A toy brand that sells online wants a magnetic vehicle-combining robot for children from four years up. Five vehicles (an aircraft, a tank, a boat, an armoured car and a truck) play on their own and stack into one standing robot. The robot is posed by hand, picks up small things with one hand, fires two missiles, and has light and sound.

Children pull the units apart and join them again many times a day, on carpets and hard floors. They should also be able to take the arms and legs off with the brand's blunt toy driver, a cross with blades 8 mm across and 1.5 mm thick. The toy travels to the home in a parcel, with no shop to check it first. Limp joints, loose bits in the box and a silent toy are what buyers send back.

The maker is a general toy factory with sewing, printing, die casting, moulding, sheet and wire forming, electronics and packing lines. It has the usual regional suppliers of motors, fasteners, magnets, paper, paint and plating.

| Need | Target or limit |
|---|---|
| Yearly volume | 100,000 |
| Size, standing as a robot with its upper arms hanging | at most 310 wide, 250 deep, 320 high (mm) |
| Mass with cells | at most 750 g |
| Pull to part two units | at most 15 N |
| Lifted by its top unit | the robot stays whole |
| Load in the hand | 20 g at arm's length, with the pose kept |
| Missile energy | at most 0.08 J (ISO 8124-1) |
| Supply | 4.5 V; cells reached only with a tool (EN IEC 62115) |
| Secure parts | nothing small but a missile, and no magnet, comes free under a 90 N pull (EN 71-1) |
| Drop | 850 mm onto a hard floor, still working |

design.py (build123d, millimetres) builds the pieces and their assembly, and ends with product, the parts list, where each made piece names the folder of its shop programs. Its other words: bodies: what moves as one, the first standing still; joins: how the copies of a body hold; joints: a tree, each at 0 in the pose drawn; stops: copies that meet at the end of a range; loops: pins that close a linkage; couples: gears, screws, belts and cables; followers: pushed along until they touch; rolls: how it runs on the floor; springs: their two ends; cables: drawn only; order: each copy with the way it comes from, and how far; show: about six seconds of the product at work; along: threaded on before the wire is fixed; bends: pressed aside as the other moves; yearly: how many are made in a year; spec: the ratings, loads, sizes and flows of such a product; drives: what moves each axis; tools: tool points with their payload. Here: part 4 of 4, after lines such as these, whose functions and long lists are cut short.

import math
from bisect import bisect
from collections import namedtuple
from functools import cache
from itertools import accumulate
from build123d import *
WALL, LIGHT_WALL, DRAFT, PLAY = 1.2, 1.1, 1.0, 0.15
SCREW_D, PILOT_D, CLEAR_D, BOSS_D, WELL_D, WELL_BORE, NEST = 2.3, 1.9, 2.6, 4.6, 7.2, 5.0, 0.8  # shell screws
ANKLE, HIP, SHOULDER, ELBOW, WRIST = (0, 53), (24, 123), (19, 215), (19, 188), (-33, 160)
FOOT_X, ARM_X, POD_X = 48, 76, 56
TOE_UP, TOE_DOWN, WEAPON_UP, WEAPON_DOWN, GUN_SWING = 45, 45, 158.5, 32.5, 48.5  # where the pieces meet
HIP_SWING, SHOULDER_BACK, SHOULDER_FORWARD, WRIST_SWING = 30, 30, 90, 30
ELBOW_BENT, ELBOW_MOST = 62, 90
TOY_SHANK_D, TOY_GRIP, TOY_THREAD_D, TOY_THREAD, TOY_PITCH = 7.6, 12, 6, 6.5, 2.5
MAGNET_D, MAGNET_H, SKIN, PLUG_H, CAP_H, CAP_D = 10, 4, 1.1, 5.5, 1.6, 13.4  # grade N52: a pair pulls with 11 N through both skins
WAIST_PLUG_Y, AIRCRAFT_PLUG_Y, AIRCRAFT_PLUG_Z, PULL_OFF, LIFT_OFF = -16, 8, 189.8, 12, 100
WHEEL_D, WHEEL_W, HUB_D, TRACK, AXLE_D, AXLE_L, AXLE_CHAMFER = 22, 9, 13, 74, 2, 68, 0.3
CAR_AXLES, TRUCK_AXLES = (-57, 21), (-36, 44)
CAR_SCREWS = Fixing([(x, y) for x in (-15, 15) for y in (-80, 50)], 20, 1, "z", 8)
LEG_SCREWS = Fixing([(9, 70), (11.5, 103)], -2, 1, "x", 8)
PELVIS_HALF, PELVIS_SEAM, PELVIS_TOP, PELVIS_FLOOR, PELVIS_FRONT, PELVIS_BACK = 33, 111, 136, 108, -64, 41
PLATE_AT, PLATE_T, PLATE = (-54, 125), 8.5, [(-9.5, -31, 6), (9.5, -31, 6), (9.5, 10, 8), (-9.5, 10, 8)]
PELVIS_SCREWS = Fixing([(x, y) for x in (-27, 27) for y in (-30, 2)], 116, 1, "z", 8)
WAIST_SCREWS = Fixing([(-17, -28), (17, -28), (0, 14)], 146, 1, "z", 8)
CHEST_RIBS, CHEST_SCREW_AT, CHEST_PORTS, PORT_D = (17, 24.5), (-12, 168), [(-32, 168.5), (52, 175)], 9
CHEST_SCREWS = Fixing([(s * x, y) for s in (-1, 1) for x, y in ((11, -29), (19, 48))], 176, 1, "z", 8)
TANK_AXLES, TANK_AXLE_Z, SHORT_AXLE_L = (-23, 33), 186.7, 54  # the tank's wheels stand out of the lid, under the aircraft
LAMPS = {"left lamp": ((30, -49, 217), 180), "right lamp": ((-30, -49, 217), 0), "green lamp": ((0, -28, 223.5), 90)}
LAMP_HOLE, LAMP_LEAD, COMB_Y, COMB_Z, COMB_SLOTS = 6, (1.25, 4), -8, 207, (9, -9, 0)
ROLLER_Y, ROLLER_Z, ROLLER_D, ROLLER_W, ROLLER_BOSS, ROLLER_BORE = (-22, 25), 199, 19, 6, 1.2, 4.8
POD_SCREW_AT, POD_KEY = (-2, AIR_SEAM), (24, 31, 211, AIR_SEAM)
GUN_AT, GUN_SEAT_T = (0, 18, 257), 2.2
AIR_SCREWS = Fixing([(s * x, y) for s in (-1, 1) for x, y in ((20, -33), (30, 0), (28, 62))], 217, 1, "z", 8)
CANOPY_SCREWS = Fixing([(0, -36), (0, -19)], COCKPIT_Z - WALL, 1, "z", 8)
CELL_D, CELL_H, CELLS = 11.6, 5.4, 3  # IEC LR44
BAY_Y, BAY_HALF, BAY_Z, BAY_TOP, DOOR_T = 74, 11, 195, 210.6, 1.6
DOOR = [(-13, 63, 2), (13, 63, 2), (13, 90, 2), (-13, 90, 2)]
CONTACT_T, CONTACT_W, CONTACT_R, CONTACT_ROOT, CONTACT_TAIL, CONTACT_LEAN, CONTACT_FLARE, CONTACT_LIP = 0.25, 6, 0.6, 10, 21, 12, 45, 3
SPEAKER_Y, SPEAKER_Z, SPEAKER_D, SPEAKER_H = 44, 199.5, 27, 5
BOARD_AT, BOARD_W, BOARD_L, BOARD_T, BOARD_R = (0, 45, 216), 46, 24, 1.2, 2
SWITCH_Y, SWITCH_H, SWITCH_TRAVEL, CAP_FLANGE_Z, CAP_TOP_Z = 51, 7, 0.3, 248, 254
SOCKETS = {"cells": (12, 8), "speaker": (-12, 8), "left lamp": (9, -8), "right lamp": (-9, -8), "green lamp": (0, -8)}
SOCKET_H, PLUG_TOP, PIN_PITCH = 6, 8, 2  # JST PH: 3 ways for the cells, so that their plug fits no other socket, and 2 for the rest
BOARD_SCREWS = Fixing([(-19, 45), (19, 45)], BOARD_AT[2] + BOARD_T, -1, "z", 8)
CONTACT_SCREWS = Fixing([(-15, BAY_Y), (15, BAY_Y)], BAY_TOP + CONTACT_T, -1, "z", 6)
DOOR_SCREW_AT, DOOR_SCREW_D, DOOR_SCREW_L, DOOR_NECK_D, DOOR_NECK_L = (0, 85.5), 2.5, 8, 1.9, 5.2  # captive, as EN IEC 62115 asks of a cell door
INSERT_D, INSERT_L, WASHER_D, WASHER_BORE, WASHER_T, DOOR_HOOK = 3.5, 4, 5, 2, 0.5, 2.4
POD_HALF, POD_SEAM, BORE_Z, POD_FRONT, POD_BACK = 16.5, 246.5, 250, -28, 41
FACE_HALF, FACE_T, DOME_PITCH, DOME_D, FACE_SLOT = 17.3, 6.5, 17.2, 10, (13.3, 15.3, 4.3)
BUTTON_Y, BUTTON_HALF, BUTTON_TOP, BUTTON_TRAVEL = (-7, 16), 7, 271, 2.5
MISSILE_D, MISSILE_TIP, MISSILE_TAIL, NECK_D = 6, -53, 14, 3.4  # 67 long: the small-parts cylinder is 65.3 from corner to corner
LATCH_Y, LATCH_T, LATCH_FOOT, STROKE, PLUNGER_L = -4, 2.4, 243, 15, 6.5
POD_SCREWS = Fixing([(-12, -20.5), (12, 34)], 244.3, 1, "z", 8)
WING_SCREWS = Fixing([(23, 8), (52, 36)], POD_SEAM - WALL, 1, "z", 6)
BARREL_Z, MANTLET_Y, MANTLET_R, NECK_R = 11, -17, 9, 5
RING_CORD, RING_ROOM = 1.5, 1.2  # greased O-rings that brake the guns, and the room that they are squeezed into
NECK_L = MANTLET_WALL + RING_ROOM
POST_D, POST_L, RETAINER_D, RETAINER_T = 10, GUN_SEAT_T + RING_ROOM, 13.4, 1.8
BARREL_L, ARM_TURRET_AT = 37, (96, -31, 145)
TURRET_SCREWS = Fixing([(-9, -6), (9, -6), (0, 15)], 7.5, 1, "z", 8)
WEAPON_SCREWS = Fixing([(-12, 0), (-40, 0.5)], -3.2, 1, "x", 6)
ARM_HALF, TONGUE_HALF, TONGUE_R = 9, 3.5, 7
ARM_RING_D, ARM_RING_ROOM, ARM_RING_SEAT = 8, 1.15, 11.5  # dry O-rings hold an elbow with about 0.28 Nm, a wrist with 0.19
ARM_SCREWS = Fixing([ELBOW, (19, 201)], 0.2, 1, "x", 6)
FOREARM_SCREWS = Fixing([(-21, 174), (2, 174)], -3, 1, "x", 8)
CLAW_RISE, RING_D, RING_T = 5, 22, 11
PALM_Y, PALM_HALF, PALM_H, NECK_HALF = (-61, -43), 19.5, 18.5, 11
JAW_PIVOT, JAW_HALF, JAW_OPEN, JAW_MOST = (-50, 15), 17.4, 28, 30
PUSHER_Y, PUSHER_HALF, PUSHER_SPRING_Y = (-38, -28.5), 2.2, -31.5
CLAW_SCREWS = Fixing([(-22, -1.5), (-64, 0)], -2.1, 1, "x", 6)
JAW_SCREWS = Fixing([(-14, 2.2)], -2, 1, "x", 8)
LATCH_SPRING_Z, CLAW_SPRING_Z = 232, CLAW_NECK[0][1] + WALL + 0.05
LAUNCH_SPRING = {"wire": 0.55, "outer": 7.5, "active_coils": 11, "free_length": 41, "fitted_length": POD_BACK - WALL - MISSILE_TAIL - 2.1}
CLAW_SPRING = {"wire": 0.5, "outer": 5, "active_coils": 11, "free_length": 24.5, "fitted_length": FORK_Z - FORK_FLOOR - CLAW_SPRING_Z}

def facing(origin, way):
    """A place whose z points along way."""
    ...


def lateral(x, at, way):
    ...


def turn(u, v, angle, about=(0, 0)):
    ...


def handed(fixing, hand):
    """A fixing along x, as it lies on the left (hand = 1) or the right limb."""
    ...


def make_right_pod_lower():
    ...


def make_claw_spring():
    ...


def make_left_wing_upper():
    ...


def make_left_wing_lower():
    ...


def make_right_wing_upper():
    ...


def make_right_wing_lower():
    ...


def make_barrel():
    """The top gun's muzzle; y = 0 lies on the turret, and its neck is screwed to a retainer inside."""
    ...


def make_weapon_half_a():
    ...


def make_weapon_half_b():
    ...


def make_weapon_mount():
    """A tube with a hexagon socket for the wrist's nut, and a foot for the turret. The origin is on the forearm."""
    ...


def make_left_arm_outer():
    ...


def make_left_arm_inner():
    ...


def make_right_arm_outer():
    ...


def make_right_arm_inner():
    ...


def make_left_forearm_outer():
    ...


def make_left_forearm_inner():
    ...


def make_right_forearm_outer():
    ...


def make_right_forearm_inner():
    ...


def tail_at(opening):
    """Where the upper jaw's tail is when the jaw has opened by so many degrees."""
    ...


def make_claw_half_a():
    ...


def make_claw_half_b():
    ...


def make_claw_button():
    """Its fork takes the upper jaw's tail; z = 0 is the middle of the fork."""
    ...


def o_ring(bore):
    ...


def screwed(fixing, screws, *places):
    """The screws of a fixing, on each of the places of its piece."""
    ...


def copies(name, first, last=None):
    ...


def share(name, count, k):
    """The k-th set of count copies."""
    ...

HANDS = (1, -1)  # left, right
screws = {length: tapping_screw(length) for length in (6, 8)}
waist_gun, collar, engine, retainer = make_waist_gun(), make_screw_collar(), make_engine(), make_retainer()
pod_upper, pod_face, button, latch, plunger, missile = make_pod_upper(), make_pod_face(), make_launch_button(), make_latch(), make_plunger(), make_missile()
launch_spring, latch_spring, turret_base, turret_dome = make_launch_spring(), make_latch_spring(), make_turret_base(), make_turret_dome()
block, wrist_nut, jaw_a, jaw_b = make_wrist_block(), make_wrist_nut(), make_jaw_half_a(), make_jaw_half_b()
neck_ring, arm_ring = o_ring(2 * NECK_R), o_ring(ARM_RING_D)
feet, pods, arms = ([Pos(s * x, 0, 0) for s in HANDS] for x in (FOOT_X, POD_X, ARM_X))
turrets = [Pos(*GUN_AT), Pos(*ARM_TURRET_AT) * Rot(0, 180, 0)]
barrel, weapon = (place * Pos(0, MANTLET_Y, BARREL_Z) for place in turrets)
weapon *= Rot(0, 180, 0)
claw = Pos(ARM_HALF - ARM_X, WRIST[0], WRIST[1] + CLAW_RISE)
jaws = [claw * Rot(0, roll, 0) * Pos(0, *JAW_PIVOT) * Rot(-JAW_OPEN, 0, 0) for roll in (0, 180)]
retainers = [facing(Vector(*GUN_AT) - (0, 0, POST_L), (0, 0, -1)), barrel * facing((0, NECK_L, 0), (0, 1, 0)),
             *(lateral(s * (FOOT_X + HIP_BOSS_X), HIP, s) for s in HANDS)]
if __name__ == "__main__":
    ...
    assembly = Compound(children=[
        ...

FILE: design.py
        pods[1] * make_right_pod_lower(),  # Right pod lower-1
        *[place * pod_upper for place in pods],  # Pod upper
        *[place * Pos(0, POD_FRONT, BORE_Z) * pod_face for place in pods],  # Pod face
        *[place * button for place in pods],  # Launch button
        *[place * Pos(0, LATCH_Y, 0) * latch for place in pods],  # Latch
        *[place * Pos(0, LATCH_Y, LATCH_SPRING_Z) * latch_spring for place in pods],  # Latch spring
        *[place * Pos(0, MISSILE_TAIL, BORE_Z) * plunger for place in pods],  # Plunger
        *[place * facing((0, MISSILE_TAIL + 2, BORE_Z), (0, 1, 0)) * launch_spring for place in pods],  # Launch spring
        *[place * Pos(0, 0, BORE_Z) * missile for place in pods],  # Missile
        *screwed(POD_SCREWS, screws, *pods),  # Pod screw
        pods[0] * make_left_wing_upper(),  # Left wing upper-1
        pods[0] * make_left_wing_lower(),  # Left wing lower-1
        pods[1] * make_right_wing_upper(),  # Right wing upper-1
        pods[1] * make_right_wing_lower(),  # Right wing lower-1
        *screwed(WING_SCREWS, screws, pods[0]),  # Wing screw
        *screwed(WING_SCREWS._replace(spots=[(-x, y) for x, y in WING_SCREWS.spots]), screws, pods[1]),  # Wing screw

        *[place * turret_base for place in turrets],  # Turret base
        *[place * turret_dome for place in turrets],  # Turret dome
        *screwed(TURRET_SCREWS, screws, *turrets),  # Turret screw
        barrel * make_barrel(),  # Barrel-1
        *[place * retainer for place in retainers],  # Retainer
        *[place * Pos(0, 0, RETAINER_T) * screws[8] for place in retainers],  # Retainer screw
        Pos(*GUN_AT) * Pos(0, 0, RING_ROOM / 2 - POST_L) * o_ring(POST_D),  # Post ring-1
        *[place * facing((0, NECK_L - RING_ROOM / 2, 0), (0, 1, 0)) * neck_ring for place in (barrel, weapon)],  # Neck ring
        weapon * make_weapon_half_a(),  # Weapon half A-1
        weapon * make_weapon_half_b(),  # Weapon half B-1
        *screwed(WEAPON_SCREWS, screws, weapon),  # Weapon screw
        Pos(ARM_X + ARM_HALF, *WRIST) * make_weapon_mount(),  # Weapon mount-1

        arms[0] * make_left_arm_outer(),  # Left arm outer-1
        arms[0] * make_left_arm_inner(),  # Left arm inner-1
        arms[1] * make_right_arm_outer(),  # Right arm outer-1
        arms[1] * make_right_arm_inner(),  # Right arm inner-1
        *screwed(ARM_SCREWS, screws, arms[0]),  # Arm screw
        *screwed(handed(ARM_SCREWS, -1), screws, arms[1]),  # Arm screw
        arms[0] * make_left_forearm_outer(),  # Left forearm outer-1
        arms[0] * make_left_forearm_inner(),  # Left forearm inner-1
        arms[1] * make_right_forearm_outer(),  # Right forearm outer-1
        arms[1] * make_right_forearm_inner(),  # Right forearm inner-1
        *[place * block for place in arms],  # Wrist block
        *[place * lateral(s * (TONGUE_HALF + PLAY - ARM_RING_ROOM / 2), ELBOW, 1) * arm_ring for place in arms for s in HANDS],  # Elbow ring
        *[place * lateral(ARM_HALF - ARM_RING_ROOM / 2, WRIST, 1) * arm_ring for place in arms],  # Wrist ring
        *screwed(FOREARM_SCREWS, screws, arms[0]),  # Forearm screw
        *screwed(handed(FOREARM_SCREWS, -1), screws, arms[1]),  # Forearm screw
        claw * make_claw_half_a(),  # Claw half A-1
        claw * make_claw_half_b(),  # Claw half B-1
        *screwed(CLAW_SCREWS, screws, claw),  # Claw screw
        *[Pos(s * ARM_X + ARM_HALF + WALL, *WRIST) * wrist_nut for s in HANDS],  # Wrist nut
        *[place * jaw_a for place in jaws],  # Jaw half A
        *[place * jaw_b for place in jaws],  # Jaw half B
        *screwed(JAW_SCREWS, screws, *jaws),  # Jaw screw

        claw * Pos(0, 0, tail_at(JAW_OPEN)[1]) * make_claw_button(),  # Claw button-1
        claw * Pos(0, PUSHER_SPRING_Y, CLAW_SPRING_Z) * make_claw_spring(),  # Claw spring-1
    ])

WHITE, BLUE, RED, YELLOW, BLACK, GREY, DARK = (f"{c} plastic" for c in ("#f2f1f0", "#2a5fc0", "#d8262c", "#f6bd20", "#1d1d1f", "#8d9095", "#45474b"))
ABS = {
    WHITE: ["Pelvis upper", "Pelvis lower", "Chest tub", "Chest lid", "Left chest cover", "Right chest cover", "Car body", "Truck body", "Aircraft lower",
            "Aircraft upper",
            "Battery door", "Switch cap", "Left wing upper", "Left wing lower", "Right wing upper", "Right wing lower", "Left arm outer", "Left arm inner",
            "Right arm outer",
            "Right arm inner", "Left forearm outer", "Left forearm inner", "Right forearm outer", "Right forearm inner"],
    BLUE: ["Waist lower", "Waist upper", "Leg catch", "Engine", "Left pod lower", "Right pod lower", "Pod upper", "Turret base", "Turret dome", "Weapon mount",
           "Wrist block", "Wrist nut"],
    RED: ["Beacon", "Car roof", "Truck roof", "Left leg insert", "Right leg insert", "Pod face", "Launch button", "Claw button"],
    YELLOW: ["Hip plate", "Barrel", "Weapon half A", "Weapon half B", "Claw half A", "Claw half B", "Jaw half A", "Jaw half B"],
    BLACK: ["Hip socket", "Hip plug", "Hip pivot", "Magnet cap", "Nut spacer", "Screw collar", "Car chassis", "Truck chassis", "Left leg outer", "Left leg inner",
            "Right leg outer", "Right leg inner", "Roller"],
    GREY: ["Toy screw", "Key screw", "Hub"],
    DARK: ["Waist gun"],
}
MADE = {name: ("ABS", colour) for colour, names in ABS.items() for name in names} | {
    **dict.fromkeys(["Toy nut", "Detent disc", "Latch", "Plunger", "Retainer", "Shoulder bush"], ("acetal (POM)", WHITE)),
    **dict.fromkeys(["Launch spring", "Latch spring", "Claw spring"], ("stainless spring steel 301", "stainless steel")),
    # The canopy is smoked and the lenses are tinted, so that the lamps shine through; their finish gives only the colour
    "Missile": ("PP", RED), "Tyre": ("TPE", "black rubber"), "Canopy": ("PC", "#141619 plastic"), "Left lens": ("PC", "#c8101e plastic"),
    "Right lens": ("PC", "#c8101e plastic"),
    **dict.fromkeys(["Axle", "Short axle"], ("cold-heading steel C10C", "nickel")), "Cell contact": ("phosphor bronze", "nickel"), "Board": ("FR4", "green plastic"),
}
FIXINGS = {"Pelvis": PELVIS_SCREWS, "Waist": WAIST_SCREWS, "Chest": CHEST_SCREWS, "Foot": CAR_SCREWS, "Leg": LEG_SCREWS, "Aircraft": AIR_SCREWS,
           "Canopy": CANOPY_SCREWS,
           "Contact": CONTACT_SCREWS, "Board": BOARD_SCREWS, "Pod": POD_SCREWS, "Wing": WING_SCREWS, "Turret": TURRET_SCREWS,
           "Retainer": TURRET_SCREWS,
           "Weapon": WEAPON_SCREWS, "Arm": ARM_SCREWS, "Forearm": FOREARM_SCREWS, "Claw": CLAW_SCREWS, "Jaw": JAW_SCREWS}
PIECES = {name: {"folder": name.lower().replace(" ", "_"), "material": material, "finish": colour} for name, (material, colour) in MADE.items()}
PIECES["Detent disc"]["flexible"] = PIECES["Cell contact"]["flexible"] = True
PIECES |= {f"{name} screw": {"bought": f"TAPPING {SCREW_D}x{fixing.length}"} for name, fixing in FIXINGS.items()} | {
    "Magnet": {"bought": f"MAGNET {MAGNET_D}x{MAGNET_H}"},
    "Post ring": {"bought": f"ORING {POST_D}x{RING_CORD}"},
    "Neck ring": {"bought": f"ORING {2 * NECK_R:g}x{RING_CORD}"},
    "Elbow ring": {"bought": f"ORING {ARM_RING_D}x{RING_CORD}"},
    "Wrist ring": {"bought": f"ORING {ARM_RING_D}x{RING_CORD}"},
    "Door screw": {"bought": f"captive pan head screw M{DOOR_SCREW_D}x{DOOR_SCREW_L}, neck {DOOR_NECK_D}", "finish": "nickel", "material": "steel", "grams": 0.4,
                   "threads": [{"male": True, "d": DOOR_SCREW_D, "pitch": 0.45, "from": [0, 0, -DOOR_NECK_L], "to": [0, 0, -DOOR_SCREW_L]}]},
    "Door washer": {"bought": f"nylon retaining washer {WASHER_BORE} x {WASHER_D} x {WASHER_T}", "finish": WHITE, "material": "PA6", "grams": 0.01,
                    "flexible": True},
    "Door insert": {"bought": f"INSERT M{DOOR_SCREW_D}x{INSERT_L}"},
    "Red lamp": {"bought": "LED 3", "finish": "red plastic"},
    "Green lamp": {"bought": "LED 3", "finish": "green plastic"},
    "Cell": {"bought": "alkaline button cell LR44 1.5 V 110 mAh", "finish": "nickel", "material": "steel", "grams": 2},
    "Speaker": {"bought": "speaker 27 x 5, 32 ohm 0.25 W", "finish": BLACK, "material": "steel", "grams": 4},
    "Cell socket": {"bought": "JST B3B-PH-K socket, 3 ways, 2 A", "finish": WHITE, "material": "PA6", "grams": 0.15},
    "Cell plug": {"bought": "JST PHR-3 plug, 3 ways, 2 A", "finish": WHITE, "material": "PA6", "grams": 0.15},
    "Socket": {"bought": "JST B2B-PH-K socket, 2 ways, 2 A", "finish": WHITE, "material": "PA6", "grams": 0.1},
    "Plug": {"bought": "JST PHR-2 plug, 2 ways, 2 A", "finish": WHITE, "material": "PA6", "grams": 0.1},
    "Switch body": {"bought": "tactile switch 6 x 6 x 7, 12 V 50 mA", "finish": BLACK, "material": "PA6", "grams": 0.2},
    "Switch stem": {"bought": "tactile switch 6 x 6 x 7, 12 V 50 mA", "finish": BLACK, "material": "PA6", "grams": 0.05},
}

UP, DOWN, FRONT, BACK, ACROSS = [0, 0, 1], [0, 0, -1], [0, -1, 0], [0, 1, 0], [-1, 0, 0]  # a positive turn about ACROSS swings a limb forward
COUPLINGS = ("chest", "aircraft", "left hip plug", "right hip plug")
SIDES = [(0, 1, "left", "Left", "Car"), (1, -1, "right", "Right", "Truck")]


def nth(name, k):
    return f"{name}-{k + 1}"


def hinge(name, on, moves, at, axis, **more):
    return {"name": name, "type": "hinge", "on": on, "moves": moves, "at": list(at), "axis": axis, **more}


def slide(name, on, moves, at, axis, **more):
    return hinge(name, on, moves, at, axis, **more) | {"type": "slide"}


def put(names, way=None, travel=40, **more):
    return {"put": [names] if isinstance(names, str) else names, **({"from": way, "travel": travel} if way else {}), **more}


def screw_in(k, s, at, name="Toy screw"):
    """The k-th toy or key screw, turned in from the side s."""
    return put(nth(name, k), sideways(s), 24, lead=TOY_PITCH, at=[0, *at])


def group(name, first, *steps):
    return {"group": name, "steps": [put(first), *steps]}


def sideways(s):
    return [s, 0, 0]


def every(counts):
    return [copy for name, count in counts.items() for copy in copies(name, 1, count)]


# The five units: the car and the truck with their legs, the boat (pelvis), the tank (chest, with its turret for a waist) and the aircraft.
# A lobed plug keys each, and a pair of magnets holds it in.
bodies = {
    "pelvis": [],
    "chest": [*every({"Chest tub": 1, "Chest lid": 1, "Left chest cover": 1, "Right chest cover": 1, "Screw collar": 2, "Chest screw": 6,
                      "Waist upper": 1, "Waist lower": 1, "Waist gun": 2, "Waist screw": 3}),
              "Magnet-1", "Magnet-3", *copies("Magnet cap", 5, 6), *copies("Key screw", 3, 4), *copies("Toy nut", 7, 8)],
    "aircraft": [*every({"Aircraft lower": 1, "Aircraft upper": 1, "Canopy": 1, "Engine": 2, "Aircraft screw": 6, "Canopy screw": 2, "Battery door": 1,
                         "Door screw": 1, "Door washer": 1, "Door insert": 1, "Cell": CELLS, "Cell contact": 2, "Contact screw": 2, "Speaker": 1, "Board": 1,
                         "Board screw": 2, "Switch body": 1, "Cell socket": 1, "Cell plug": 1, "Socket": 4, "Plug": 4, "Red lamp": 2, "Green lamp": 1,
                         "Pod upper": 2, "Pod face": 2, "Latch spring": 2, "Launch spring": 2, "Pod screw": 4, "Wing screw": 4, "Shoulder bush": 2}),
                 *(f"{Side} {name}-1" for Side in ("Left", "Right") for name in ("lens", "pod lower", "wing upper", "wing lower")),
                 "Magnet-4", "Magnet cap-2", *copies("Key screw", 5, 6), *copies("Toy screw", 5, 6), *copies("Toy nut", 9, 12), *copies("Detent disc", 7, 8)],
}
joints = [
    slide("chest", "pelvis", "chest", (0, WAIST_PLUG_Y, PELVIS_TOP), UP, range=[0, PULL_OFF], comes_out=True, holds_by=share("Magnet", 2, 0)),
    slide("aircraft", "chest", "aircraft", (0, AIRCRAFT_PLUG_Y, AIRCRAFT_PLUG_Z), UP, range=[0, LIFT_OFF], comes_out=True, holds_by=share("Magnet", 2, 1)),
]
# Among the joins, a weld is ultrasonic; the door's knurled insert is pressed onto a shoulder; glue is solvent cement between mouldings,
# and hot melt on the lamps and the speaker.
stops, joins, bends, springs, followers = [], [], [], [], []


def stop(joint, *ends):
    stops.extend({"joint": joint, "at": at, "between": list(pair)} for at, *pair in ends)


for k, s, side, Side, vehicle in SIDES:
    leg_outer, leg_inner, foot = f"{Side} leg outer-1", f"{Side} leg inner-1", f"{vehicle} body-1"
    arm_outer, arm_inner, forearm, bracket = f"{Side} arm outer-1", f"{Side} arm inner-1", f"{Side} forearm outer-1", f"{Side} pod lower-1"
    bodies |= {
        f"{side} hip plug": [nth("Hip plug", k), nth("Hip pivot", k), nth("Magnet", 4 + 2 * k), nth("Detent disc", 4 + k), nth("Retainer", 2 + k),
                             nth("Retainer screw", 2 + k)],
        f"{side} leg": [leg_outer, leg_inner, f"{Side} leg insert-1", nth("Leg catch", k), *share("Leg screw", 2, k), *share("Toy nut", 2, k),
                        nth("Nut spacer", k), *share("Toy screw", 2, k)],
        f"{side} foot": [foot, f"{vehicle} chassis-1", f"{vehicle} roof-1", *share("Foot screw", 4, k), *share("Detent disc", 2, k)],
        f"{side} upper arm": [arm_outer, arm_inner, *share("Arm screw", 2, k)],
        f"{side} forearm": [forearm, f"{Side} forearm inner-1", nth("Wrist block", k), *share("Forearm screw", 2, k), *share("Elbow ring", 2, k),
                            nth("Wrist ring", k)],
        f"{side} button": [nth("Launch button", k), nth("Latch", k)],
        f"{side} plunger": [nth("Plunger", k)],
        f"{side} missile": [nth("Missile", k)],
    }
    joints += [
        slide(f"{side} hip plug", "pelvis", f"{side} hip plug", (s * PELVIS_HALF, *HIP), sideways(s), range=[0, PULL_OFF], comes_out=True,
              holds_by=share("Magnet", 2, 2 + k)),
        hinge(f"{side} hip", f"{side} hip plug", f"{side} leg", (s * FOOT_X, *HIP), ACROSS, range=[-HIP_SWING, HIP_SWING], lifted=True,
              after={f"{side} ankle": -TOE_DOWN}, holds_by=[nth("Detent disc", 4 + k), leg_inner]),
        hinge(f"{side} ankle", f"{side} leg", f"{side} foot", (s * FOOT_X, *ANKLE), ACROSS, range=[-TOE_DOWN, TOE_UP], lifted=True,
              after={f"{side} hip": -HIP_SWING},
              holds_by=[nth("Detent disc", 2 * k), leg_outer]),
        hinge(f"{side} shoulder", "aircraft", f"{side} upper arm", (s * ARM_X, *SHOULDER), ACROSS, range=[-SHOULDER_BACK, SHOULDER_FORWARD],
              after={f"{side} elbow": -ELBOW_BENT} | ({} if s > 0 else {"aircraft": LIFT_OFF}), holds_by=[nth("Detent disc", 6 + k), arm_inner]),
        hinge(f"{side} elbow", f"{side} upper arm", f"{side} forearm", (s * ARM_X, *ELBOW), ACROSS, range=[-ELBOW_BENT, ELBOW_MOST - ELBOW_BENT],
              after={f"{side} shoulder": 30} if s > 0 else {"aircraft": LIFT_OFF},  # the claw clears the leg and the loaded missile
              holds_by=[nth("Elbow ring", 3 * k), arm_outer]),
        slide(f"{side} button", "aircraft", f"{side} button", (s * POD_X, LATCH_Y, BORE_Z), DOWN, range=[0, BUTTON_TRAVEL]),
        slide(f"{side} missile", "aircraft", f"{side} missile", (s * POD_X, LATCH_Y, BORE_Z), FRONT, range=[0, MISSILE_TAIL - POD_FRONT + FACE_T + 2],
              comes_out=True,
              after={f"{side} button": BUTTON_TRAVEL}, holds_by=[nth("Latch", k), nth("Missile", k)]),
        slide(f"{side} plunger", "aircraft", f"{side} plunger", (s * POD_X, MISSILE_TAIL, BORE_Z), FRONT, range=[0, STROKE]),
    ]
    followers.append({"joint": f"{side} plunger", "between": [nth("Plunger", k), nth("Missile", k)], "toward": 1})
    stop(f"{side} hip", *((at, nth("Hip pivot", k), leg_inner) for at in (-HIP_SWING, HIP_SWING)))
    stop(f"{side} ankle", *((at, foot, leg_outer) for at in (-TOE_DOWN, TOE_UP)))
    stop(f"{side} shoulder", *((at, arm_inner, bracket) for at in (-SHOULDER_BACK, SHOULDER_FORWARD)))
    stop(f"{side} elbow", *((at, arm_outer, forearm) for at in (-ELBOW_BENT, ELBOW_MOST - ELBOW_BENT)))
    stop(f"{side} button", (0, nth("Launch button", k), nth("Pod upper", k)), (BUTTON_TRAVEL, nth("Latch", k), bracket))
    stop(f"{side} plunger", (STROKE, nth("Plunger", k), bracket))
    bends += [[nth("Detent disc", n), link] for n, link in ((2 * k, leg_outer), (2 * k + 1, leg_inner), (4 + k, leg_inner), (6 + k, arm_inner))]
    springs += [
        {"copy": nth("Launch spring", k), "from": ["aircraft", [s * POD_X, MISSILE_TAIL + 2 + LAUNCH_SPRING["fitted_length"], BORE_Z]],
         "to": [f"{side} plunger", [s * POD_X, MISSILE_TAIL + 2, BORE_Z]]},
        {"copy": nth("Latch spring", k), "from": ["aircraft", [s * POD_X, LATCH_Y, LATCH_SPRING_Z]],
         "to": [f"{side} button", [s * POD_X, LATCH_Y, LATCH_FOOT]]},
    ]
    joins += [[f"{vehicle} roof-1", foot, "glue"], [nth("Hip pivot", k), nth("Hip plug", k), "weld"],
              [nth("Magnet cap", 2 + k), nth("Hip socket", k), "weld"], [nth("Waist gun", k), "Waist lower-1", "glue"],
              [f"{Side} lens-1", "Aircraft upper-1", "glue"],
              [nth("Red lamp", k), "Aircraft lower-1", "glue"], [nth("Engine", k), "Aircraft upper-1", "glue"],
              [nth("Launch button", k), nth("Latch", k), "rests"], [f"{Side} leg insert-1", leg_outer, "glue"]]

WHEEL_AXES = [(f"{side} {end} wheels", f"{side} foot", (s * FOOT_X, y, WHEEL_D / 2)) for (_, s, side, *_),
              axles in zip(SIDES, (CAR_AXLES, TRUCK_AXLES)) for end, y in zip(("front", "rear"), axles)]
for k, (name, on, at) in enumerate(WHEEL_AXES):
    bodies[name] = [nth("Axle", k), *share("Hub", 2, k), *share("Tyre", 2, k)]
    joints.append(hinge(name, on, name, at, sideways(1)))
    joins += [join for n in (2 * k, 2 * k + 1) for join in ([nth("Hub", n), nth("Axle", k), "press"], [nth("Tyre", n), nth("Hub", n), "press"])]
GEARS = [("nose gear", "aircraft", "Axle-5", ROLLER_Y[0], ROLLER_Z), ("main gear", "aircraft", "Axle-6", ROLLER_Y[1], ROLLER_Z),
         ("tank front wheels", "chest", "Short axle-1", TANK_AXLES[0], TANK_AXLE_Z), ("tank rear wheels", "chest", "Short axle-2", TANK_AXLES[1], TANK_AXLE_Z)]
for k, (name, on, rod, y, z) in enumerate(GEARS):
    bodies[name] = [rod, *share("Roller", 2, k)]
    joints.append(hinge(name, on, name, (0, y, z), sideways(1)))
    joins += [[roller, rod, "press"] for roller in share("Roller", 2, k)]

CLAW_X, CLAW_Z = ARM_HALF - ARM_X, WRIST[1] + CLAW_RISE
TAIL_AT = [CLAW_X, WRIST[0] + tail_at(JAW_OPEN)[0], CLAW_Z + tail_at(JAW_OPEN)[1]]
BUTTON_RANGE = [tail_at(JAW_OPEN)[1] - tail_at(angle)[1] for angle in (0, JAW_MOST)]
CLAW_SPRING_FOOT = [CLAW_X, WRIST[0] + PUSHER_SPRING_Y, CLAW_Z + CLAW_SPRING_Z]
bodies |= {
    "top turret": ["Turret base-1", "Turret dome-1", *share("Turret screw", 3, 0), "Retainer-1", "Retainer screw-1", "Post ring-1"],
    "muzzle": ["Barrel-1", "Neck ring-1", "Retainer-2", "Retainer screw-2"],
    "arm turret": ["Weapon mount-1", "Wrist nut-1", "Key screw-7", "Turret base-2", "Turret dome-2", *share("Turret screw", 3, 1)],
    "weapon": ["Weapon half A-1", "Weapon half B-1", "Neck ring-2", *copies("Weapon screw", 1, 2)],
    "claw": ["Claw half A-1", "Claw half B-1", *copies("Claw screw", 1, 2), "Wrist nut-2", "Key screw-8", "Claw spring-1"],
    "upper jaw": ["Jaw half A-1", "Jaw half B-1", "Jaw screw-1"],
    "lower jaw": ["Jaw half A-2", "Jaw half B-2", "Jaw screw-2"],
    "claw button": ["Claw button-1"],
    "sound button": ["Switch stem-1", "Switch cap-1"],
}
joints += [
    hinge("top turret", "aircraft", "top turret", GUN_AT, UP, range=[-GUN_SWING, GUN_SWING], holds_by=["Post ring-1", "Aircraft upper-1"]),
    hinge("muzzle", "top turret", "muzzle", (0, GUN_AT[1] + MANTLET_Y, GUN_AT[2] + BARREL_Z), FRONT, holds_by=["Neck ring-1", "Turret dome-1"]),
    hinge("left wrist", "left forearm", "arm turret", (ARM_X, *WRIST), ACROSS, range=[-WEAPON_DOWN, WEAPON_UP],
          holds_by=["Wrist ring-1", "Weapon mount-1"]),
    hinge("weapon", "arm turret", "weapon", (ARM_TURRET_AT[0], ARM_TURRET_AT[1] + MANTLET_Y, ARM_TURRET_AT[2] - BARREL_Z), FRONT,
          holds_by=["Neck ring-2", "Turret dome-2"]),
    hinge("right wrist", "right forearm", "claw", (-ARM_X, *WRIST), ACROSS, range=[-WRIST_SWING, WRIST_SWING],
          holds_by=["Wrist ring-2", "Claw half A-1"]),
    hinge("upper jaw", "claw", "upper jaw", (CLAW_X, WRIST[0] + JAW_PIVOT[0], CLAW_Z + JAW_PIVOT[1]), ACROSS, range=[-JAW_OPEN, JAW_MOST - JAW_OPEN],
          holds_by="posed"),  # a finger holds the button down; let go, the spring shuts the jaws
    hinge("lower jaw", "claw", "lower jaw", (CLAW_X, WRIST[0] + JAW_PIVOT[0], CLAW_Z - JAW_PIVOT[1]), ACROSS),
    slide("claw button", "claw", "claw button", TAIL_AT, DOWN, range=BUTTON_RANGE),
    slide("sound button", "aircraft", "sound button", (0, SWITCH_Y, CAP_FLANGE_Z), DOWN, range=[0, SWITCH_TRAVEL]),
]
stop("top turret", (GUN_SWING, "Barrel-1", "Pod upper-1"), (-GUN_SWING, "Barrel-1", "Pod upper-2"))
stop("left wrist", *((at, "Turret base-2", "Left forearm outer-1") for at in (-WEAPON_DOWN, WEAPON_UP)))
stop("right wrist", *((at, "Claw half A-1", "Right forearm inner-1") for at in (-WRIST_SWING, WRIST_SWING)))
stop("upper jaw", (-JAW_OPEN, "Jaw half A-1", "Jaw half B-2"), (JAW_MOST - JAW_OPEN, "Claw button-1", "Claw half A-1"))
stop("sound button", (SWITCH_TRAVEL, "Switch stem-1", "Switch body-1"))  # its upper stop is inside the switch
springs.append({"copy": "Claw spring-1", "from": ["claw", CLAW_SPRING_FOOT],
                "to": ["claw button", [*CLAW_SPRING_FOOT[:2], CLAW_SPRING_FOOT[2] + CLAW_SPRING["fitted_length"]]]})
PLUGS, PLUG_SOCKETS = ["Cell plug-1", *copies("Plug", 1, 4)], ["Cell socket-1", *copies("Socket", 1, 4)]
joins += [
    ["Beacon-1", "Pelvis lower-1", "glue"], ["Turret base-2", "Weapon mount-1", "glue"], ["Green lamp-1", "Aircraft lower-1", "glue"],
    ["Speaker-1", "Aircraft lower-1", "glue"], ["Weapon half A-1", "Weapon half B-1", "glue"], ["Door insert-1", "Aircraft lower-1", "press"],
    *([nth("Magnet cap", k), shell, "weld"] for k, shell in ((0, "Pelvis upper-1"), (1, "Aircraft lower-1"), (4, "Waist lower-1"), (5, "Chest lid-1"))),
    ["Switch body-1", "Board-1", "solder"],
    ["Switch cap-1", "Switch stem-1", "press"],
    *(join for plug, socket in zip(PLUGS, PLUG_SOCKETS) for join in ([socket, "Board-1", "solder"], [plug, socket, "press"])),
]


def leg_steps(k, s, side, Side, vehicle):
    out, inward = sideways(s), sideways(-s)
    return [
        group(f"{side} leg outer", f"{Side} leg outer-1", put(f"{Side} leg insert-1", out), put(nth("Toy nut", 2 * k), inward)),
        group(f"{side} hip plug", nth("Hip plug", k), put(nth("Magnet", 4 + 2 * k), out), put(nth("Hip pivot", k), out), put(nth("Detent disc", 4 + k), out)),
        group(f"{side} leg", f"{Side} leg inner-1", put(f"@{side} hip plug", inward), put(nth("Retainer", 2 + k), out), put(nth("Retainer screw", 2 + k), out),
              put([nth("Leg catch", k), nth("Toy nut", 2 * k + 1)], out), put(nth("Nut spacer", k), out), put(f"@{side} leg outer", out),
              put(share("Leg screw", 2, k), inward)),
        *(group(f"wheel {n}", nth("Hub", n), put(nth("Tyre", n), sideways(1 - 2 * (n % 2)))) for n in range(4 * k, 4 * k + 4)),
        group(f"{side} foot", f"{vehicle} chassis-1", put(share("Axle", 2, k), UP),
              *(put(f"@wheel {n}", sideways(1 - 2 * (n % 2))) for n in range(4 * k, 4 * k + 4)),
              put(f"{vehicle} body-1", UP, 70), put(share("Foot screw", 4, k), DOWN), put(f"{vehicle} roof-1", UP), put(share("Detent disc", 2, k), UP),
              put(f"@{side} leg", UP, 50), screw_in(2 * k, s, ANKLE), screw_in(2 * k + 1, -s, ANKLE)),
        put(f"@{side} foot", out, 90),
    ]


def turret_steps(k, gun, way):
    opposite = [-c for c in way]
    return group(f"turret {k}", nth("Turret base", k), put(gun, way), put(nth("Turret dome", k), way), put(share("Turret screw", 3, k), opposite))


def pod_steps(k, s, side, Side, _):
    out = sideways(s)
    return [
        group(f"{side} wing", f"{Side} wing upper-1", put(f"{Side} wing lower-1", DOWN), put(share("Wing screw", 2, k), DOWN)),
        group(f"{side} pod", f"{Side} pod lower-1", put([nth("Toy nut", 10 + k), nth("Latch spring", k)], UP, 60), put(nth("Latch", k), UP),
              put(nth("Plunger", k), UP),
              put(nth("Launch spring", k), UP), put(nth("Launch button", k), UP), put(nth("Pod face", k), UP), put(f"@{side} wing", UP),
              put(nth("Pod upper", k), UP),
              put(share("Pod screw", 2, k), DOWN, 60)),
    ]


def arm_steps(k, s, side, Side, _):
    out, inward, tool = sideways(s), sideways(-s), "@arm turret" if s > 0 else "@claw"
    return [
        group(f"{side} forearm", f"{Side} forearm inner-1", put(nth("Wrist block", k), out), put(f"{Side} forearm outer-1", out),
              put(share("Forearm screw", 2, k), inward),
              put([nth("Wrist ring", k), nth("Elbow ring", 2 * k)], sideways(1)), put(nth("Elbow ring", 2 * k + 1), sideways(-1)),
              put(tool, sideways(1), 60), screw_in(6 + k, -1, WRIST, "Key screw")),
        group(f"{side} arm", f"@{side} forearm", put(f"{Side} arm inner-1", inward), put(nth("Shoulder bush", k), out), put(f"{Side} arm outer-1", out),
              put(share("Arm screw", 2, k), inward)),
    ]


order = [
    put("Pelvis upper-1"), put("Magnet-2", DOWN), put("Magnet cap-1", DOWN), put(copies("Toy nut", 5, 6), DOWN),
    *(step for k, s, side, *_ in SIDES for step in (
        group(f"{side} socket", nth("Hip socket", k), put(nth("Magnet", 5 + 2 * k), sideways(-s)), put(nth("Magnet cap", 2 + k), sideways(-s))),
        put(f"@{side} socket", path=[[-3 * s, 0, 0], [0, 0, -40]]))),
    put("Pelvis lower-1", DOWN), put(copies("Pelvis screw", 1, 4), DOWN), put("Beacon-1", DOWN),
    *(step for k, s, *_ in SIDES for step in (put(nth("Hip plate", k), sideways(s)), screw_in(k, s, PLATE_AT, "Key screw"))),
    *(step for side in SIDES for step in leg_steps(*side)),

    *(group(name, rod, put(nth("Roller", 2 * k), sideways(1)), put(nth("Roller", 2 * k + 1), sideways(-1))) for k, (name, _, rod, *_) in enumerate(GEARS)),
    group("chest lid", "Chest lid-1", put("Magnet-3", DOWN), put("Magnet cap-6", DOWN), put("@tank front wheels", DOWN), put("@tank rear wheels", DOWN)),
    group("waist lower", "Waist lower-1", put("Magnet-1", UP), put("Magnet cap-5", UP), put(copies("Waist gun", 1, 2), UP)),
    group("chest", "Chest tub-1", put(copies("Toy nut", 7, 8), UP), put("@chest lid", UP), put(copies("Chest screw", 1, 4), DOWN),
          put("Waist upper-1", DOWN), put(copies("Chest screw", 5, 6), DOWN), put("@waist lower", DOWN), put(copies("Waist screw", 1, 3), DOWN),
          *(step for k, s, _, Side, _ in SIDES for step in (put(f"{Side} chest cover-1", sideways(s)), put(nth("Screw collar", k), sideways(s)),
                                                            screw_in(2 + k, s, CHEST_SCREW_AT, "Key screw")))),
    put("@chest", UP),

    group("muzzle", "Barrel-1", put("Neck ring-1", BACK), put("Retainer-2", BACK), put("Retainer screw-2", BACK)),
    turret_steps(0, "@muzzle", UP),
    group("aircraft upper", "Aircraft upper-1", put(["Left lens-1", "Right lens-1"], DOWN), put(["Canopy-1", *copies("Engine", 1, 2)], UP),
          put(copies("Canopy screw", 1, 2), DOWN), put("@turret 0", UP), put("Post ring-1", DOWN, 60), put("Retainer-1", DOWN, 60),
          put("Retainer screw-1", DOWN, 60)),
    group("board", "Board-1", put(["Switch body-1", "Switch stem-1"], UP), put(PLUG_SOCKETS, UP), put("Switch cap-1", UP)),
    *(step for side in SIDES for step in pod_steps(*side)),
    group("aircraft", "Aircraft lower-1", put(["Door insert-1", "Magnet-4", "Speaker-1", *copies("Toy nut", 9, 10), *copies("Cell contact", 1, 2)], UP),
          put(["Magnet cap-2", *copies("Contact screw", 1, 2)], UP), put("@nose gear", UP), put("@main gear", UP), put("@board", UP),
          put([*copies("Board screw", 1, 2), *copies("Red lamp", 1, 2), "Green lamp-1", *PLUGS], UP), put("@aircraft upper", UP, 70),
          put(copies("Aircraft screw", 1, 6), DOWN), put(["Cell-1", "Cell-3"], DOWN), put(["Cell-2", "Door washer-1"], DOWN),
          put("Battery door-1", [0, 0.8, -0.6], turn={"at": [0, DOOR[0][1], BAY_Z], "axis": ACROSS, "angle": 30}), put("Door screw-1", DOWN),
          *(step for k, s, side, *_ in SIDES for step in (put(f"@{side} pod", sideways(s)), screw_in(4 + k, s, POD_SCREW_AT, "Key screw")))),
    put("@aircraft", UP),

    group("weapon", "Weapon half A-1", put("Weapon half B-1", sideways(-1)), put(copies("Weapon screw", 1, 2), sideways(-1)), put("Neck ring-2", BACK)),
    turret_steps(1, "@weapon", DOWN),
    group("arm turret", "Weapon mount-1", put("@turret 1", DOWN), put("Wrist nut-1", sideways(1))),
    *(group(f"jaw {k}", nth("Jaw half A", k), put(nth("Jaw half B", k), sideways(-s)), put(nth("Jaw screw", k), sideways(-s))) for k, s, *_ in SIDES),
    group("jaws", "@jaw 0", put("@jaw 1", DOWN)),
    group("claw", "Claw half A-1", put("@jaws", sideways(-1), 50), put("Claw button-1", sideways(-1)), put("Claw spring-1", sideways(-1)),
          put("Claw half B-1", sideways(-1)), put(copies("Claw screw", 1, 2), sideways(-1)), put("Wrist nut-2", sideways(1))),
    *(step for side in SIDES for step in arm_steps(*side)),
    *(step for k, s, side, *_ in SIDES for step in (put(nth("Detent disc", 6 + k), sideways(s)), put(f"@{side} arm", sideways(s), 80),
                                                    screw_in(4 + k, s, SHOULDER))),
    *(put(nth("Missile", k), FRONT, 60, aside={nth(name, k): [0, 0, -BUTTON_TRAVEL] for name in ("Latch", "Launch button")}) for k in range(2)),
]


def leads(socket, way, ends, colours=("red rubber", "black rubber"), apart=PIN_PITCH):
    """The wires from the first and last pin of a plug on the board, side by side along the same way, to the two terminals of a part; red is plus."""
    x, y = (a + b for a, b in zip(BOARD_AT, SOCKETS[socket]))
    top = BOARD_AT[2] + BOARD_T + PLUG_TOP
    return [{"d": 0.9, "finish": colour, "through": [["aircraft", [x + d * apart / 2, y, top], UP],
                                                     *(["aircraft", [p[0] + d, *p[1:]], along] for p, along in way), ["aircraft", *end]]}
            for d, colour, end in zip((-1, 1), colours, ends)]


def lamp_leads(name, slot):
    """Through the comb, and in at the open side of the lamp's post to its cathode and anode."""
    (x, y, z), angle = LAMPS[name]
    way = [([slot, 32, 230], FRONT), ([slot, COMB_Y, COMB_Z], FRONT)]
    if slot:
        way += [([slot, y + 12, COMB_Z], FRONT), ([*turn(8, 0, angle, (x, y)), COMB_Z], [*turn(-1, 0, angle), 0])]
    ends = [([*turn(d * LAMP_LEAD[0], 0, angle, (x, y)), z - LAMP_LEAD[1]], UP) for d in (-1, 1)]
    return leads(name, way, ends, ("black rubber", "red rubber"))


# One rail: 4.5 V from three LR44 cells (plus at -x), through the cell contacts, plug 1 and a diode to the board, which carries the sound button.
# The controller drives the 32 ohm speaker through a transistor and 10 ohms (plug 2), and each lamp through its own resistor (plugs 3 to 5). No wire crosses a joint.
# Fresh cells of 5 ohms each give 45 mA in the mean while it sounds. Worn ones (1.3 V, 8 ohms) still keep 2.2 V on a controller that needs 1.8 V.
cables = [
    *leads("cells", [([12, 58, 229], BACK)],
           [([-CONTACT_TAIL + 1.5, BAY_Y, BAY_TOP + CONTACT_T], DOWN), ([CONTACT_TAIL - 1.5, BAY_Y, BAY_TOP + CONTACT_T], DOWN)], apart=2 * PIN_PITCH),
    *leads("speaker", [([-10, 57.5, 229.5], BACK), ([-6, 62, 216], DOWN)], [([x, SPEAKER_Y + 10.5, SPEAKER_Z + 2.6], DOWN) for x in (-4, 0)]),
    *(wire for name, slot in zip(LAMPS, COMB_SLOTS) for wire in lamp_leads(name, slot)),
]

product = {
    "name": "Five-in-one magnetic combining robot",
    "yearly": 100000,
    "pieces": PIECES,
    "bodies": bodies,
    "joins": joins,
    "joints": joints,
    "stops": stops,
    "loops": [{"between": ["claw button", "upper jaw"], "type": "slot", "at": TAIL_AT, "axis": ACROSS, "along": BACK}],
    "couples": [{"follows": "lower jaw", "drive": "upper jaw", "ratio": -1, "between": ["Jaw half B-2", "Jaw half A-1"]}],
    "followers": followers,
    "bends": bends,
    "springs": springs,
    "cables": cables,
    "drives": [],  # no motor: a child's hand moves every axis
    "rolls": {"along": FRONT, "wheels": [[name, tyre] for k, (name, *_) in enumerate(WHEEL_AXES) for tyre in share("Tyre", 2, k)[:1]]},
    "tools": [{"on": "Claw half A-1", "at": [CLAW_X, WRIST[0] + PALM_Y[0] - 15, CLAW_Z], "payload_kg": 0.02}],
    "order": order,
    "show": [
        {"move": dict.fromkeys(COUPLINGS, PULL_OFF) | {"aircraft": 2 * PULL_OFF} | {name: 180 for name, *_ in GEARS}, "seconds": 0.6},
        {"move": dict.fromkeys(COUPLINGS, 0), "seconds": 0.6},
        {"move": {"roll": 60, "upper jaw": -JAW_OPEN, "sound button": SWITCH_TRAVEL}, "light": True, "seconds": 1.2},
        {"move": {"right shoulder": 30, "right elbow": -30, "right wrist": 15, "upper jaw": 0, "left shoulder": 30, "left elbow": -20, "top turret": 30,
                  "muzzle": 180, "sound button": 0}, "seconds": 1.2},
        {"move": {"upper jaw": -JAW_OPEN, "weapon": 180, "left wrist": 10, "top turret": -30, "right button": BUTTON_TRAVEL, "left button": BUTTON_TRAVEL},
         "seconds": 1},
        {"move": {"right missile": 48, "left missile": 48}, "seconds": 0.4},
        {"move": {"right missile": 0, "left missile": 0, "left hip": -10, "left ankle": 10, "right hip": -10, "right ankle": 10}, "seconds": 1},
        {"move": dict.fromkeys([*(f"{side} {joint}" for side in ("left", "right") for joint in ("hip", "ankle", "shoulder", "elbow", "wrist", "button")),
                                "top turret", "upper jaw"], 0), "seconds": 1.2},
    ],
    "spec": {"size": [280, 220, 285], "grams": 580, "volts": 4.5},
}
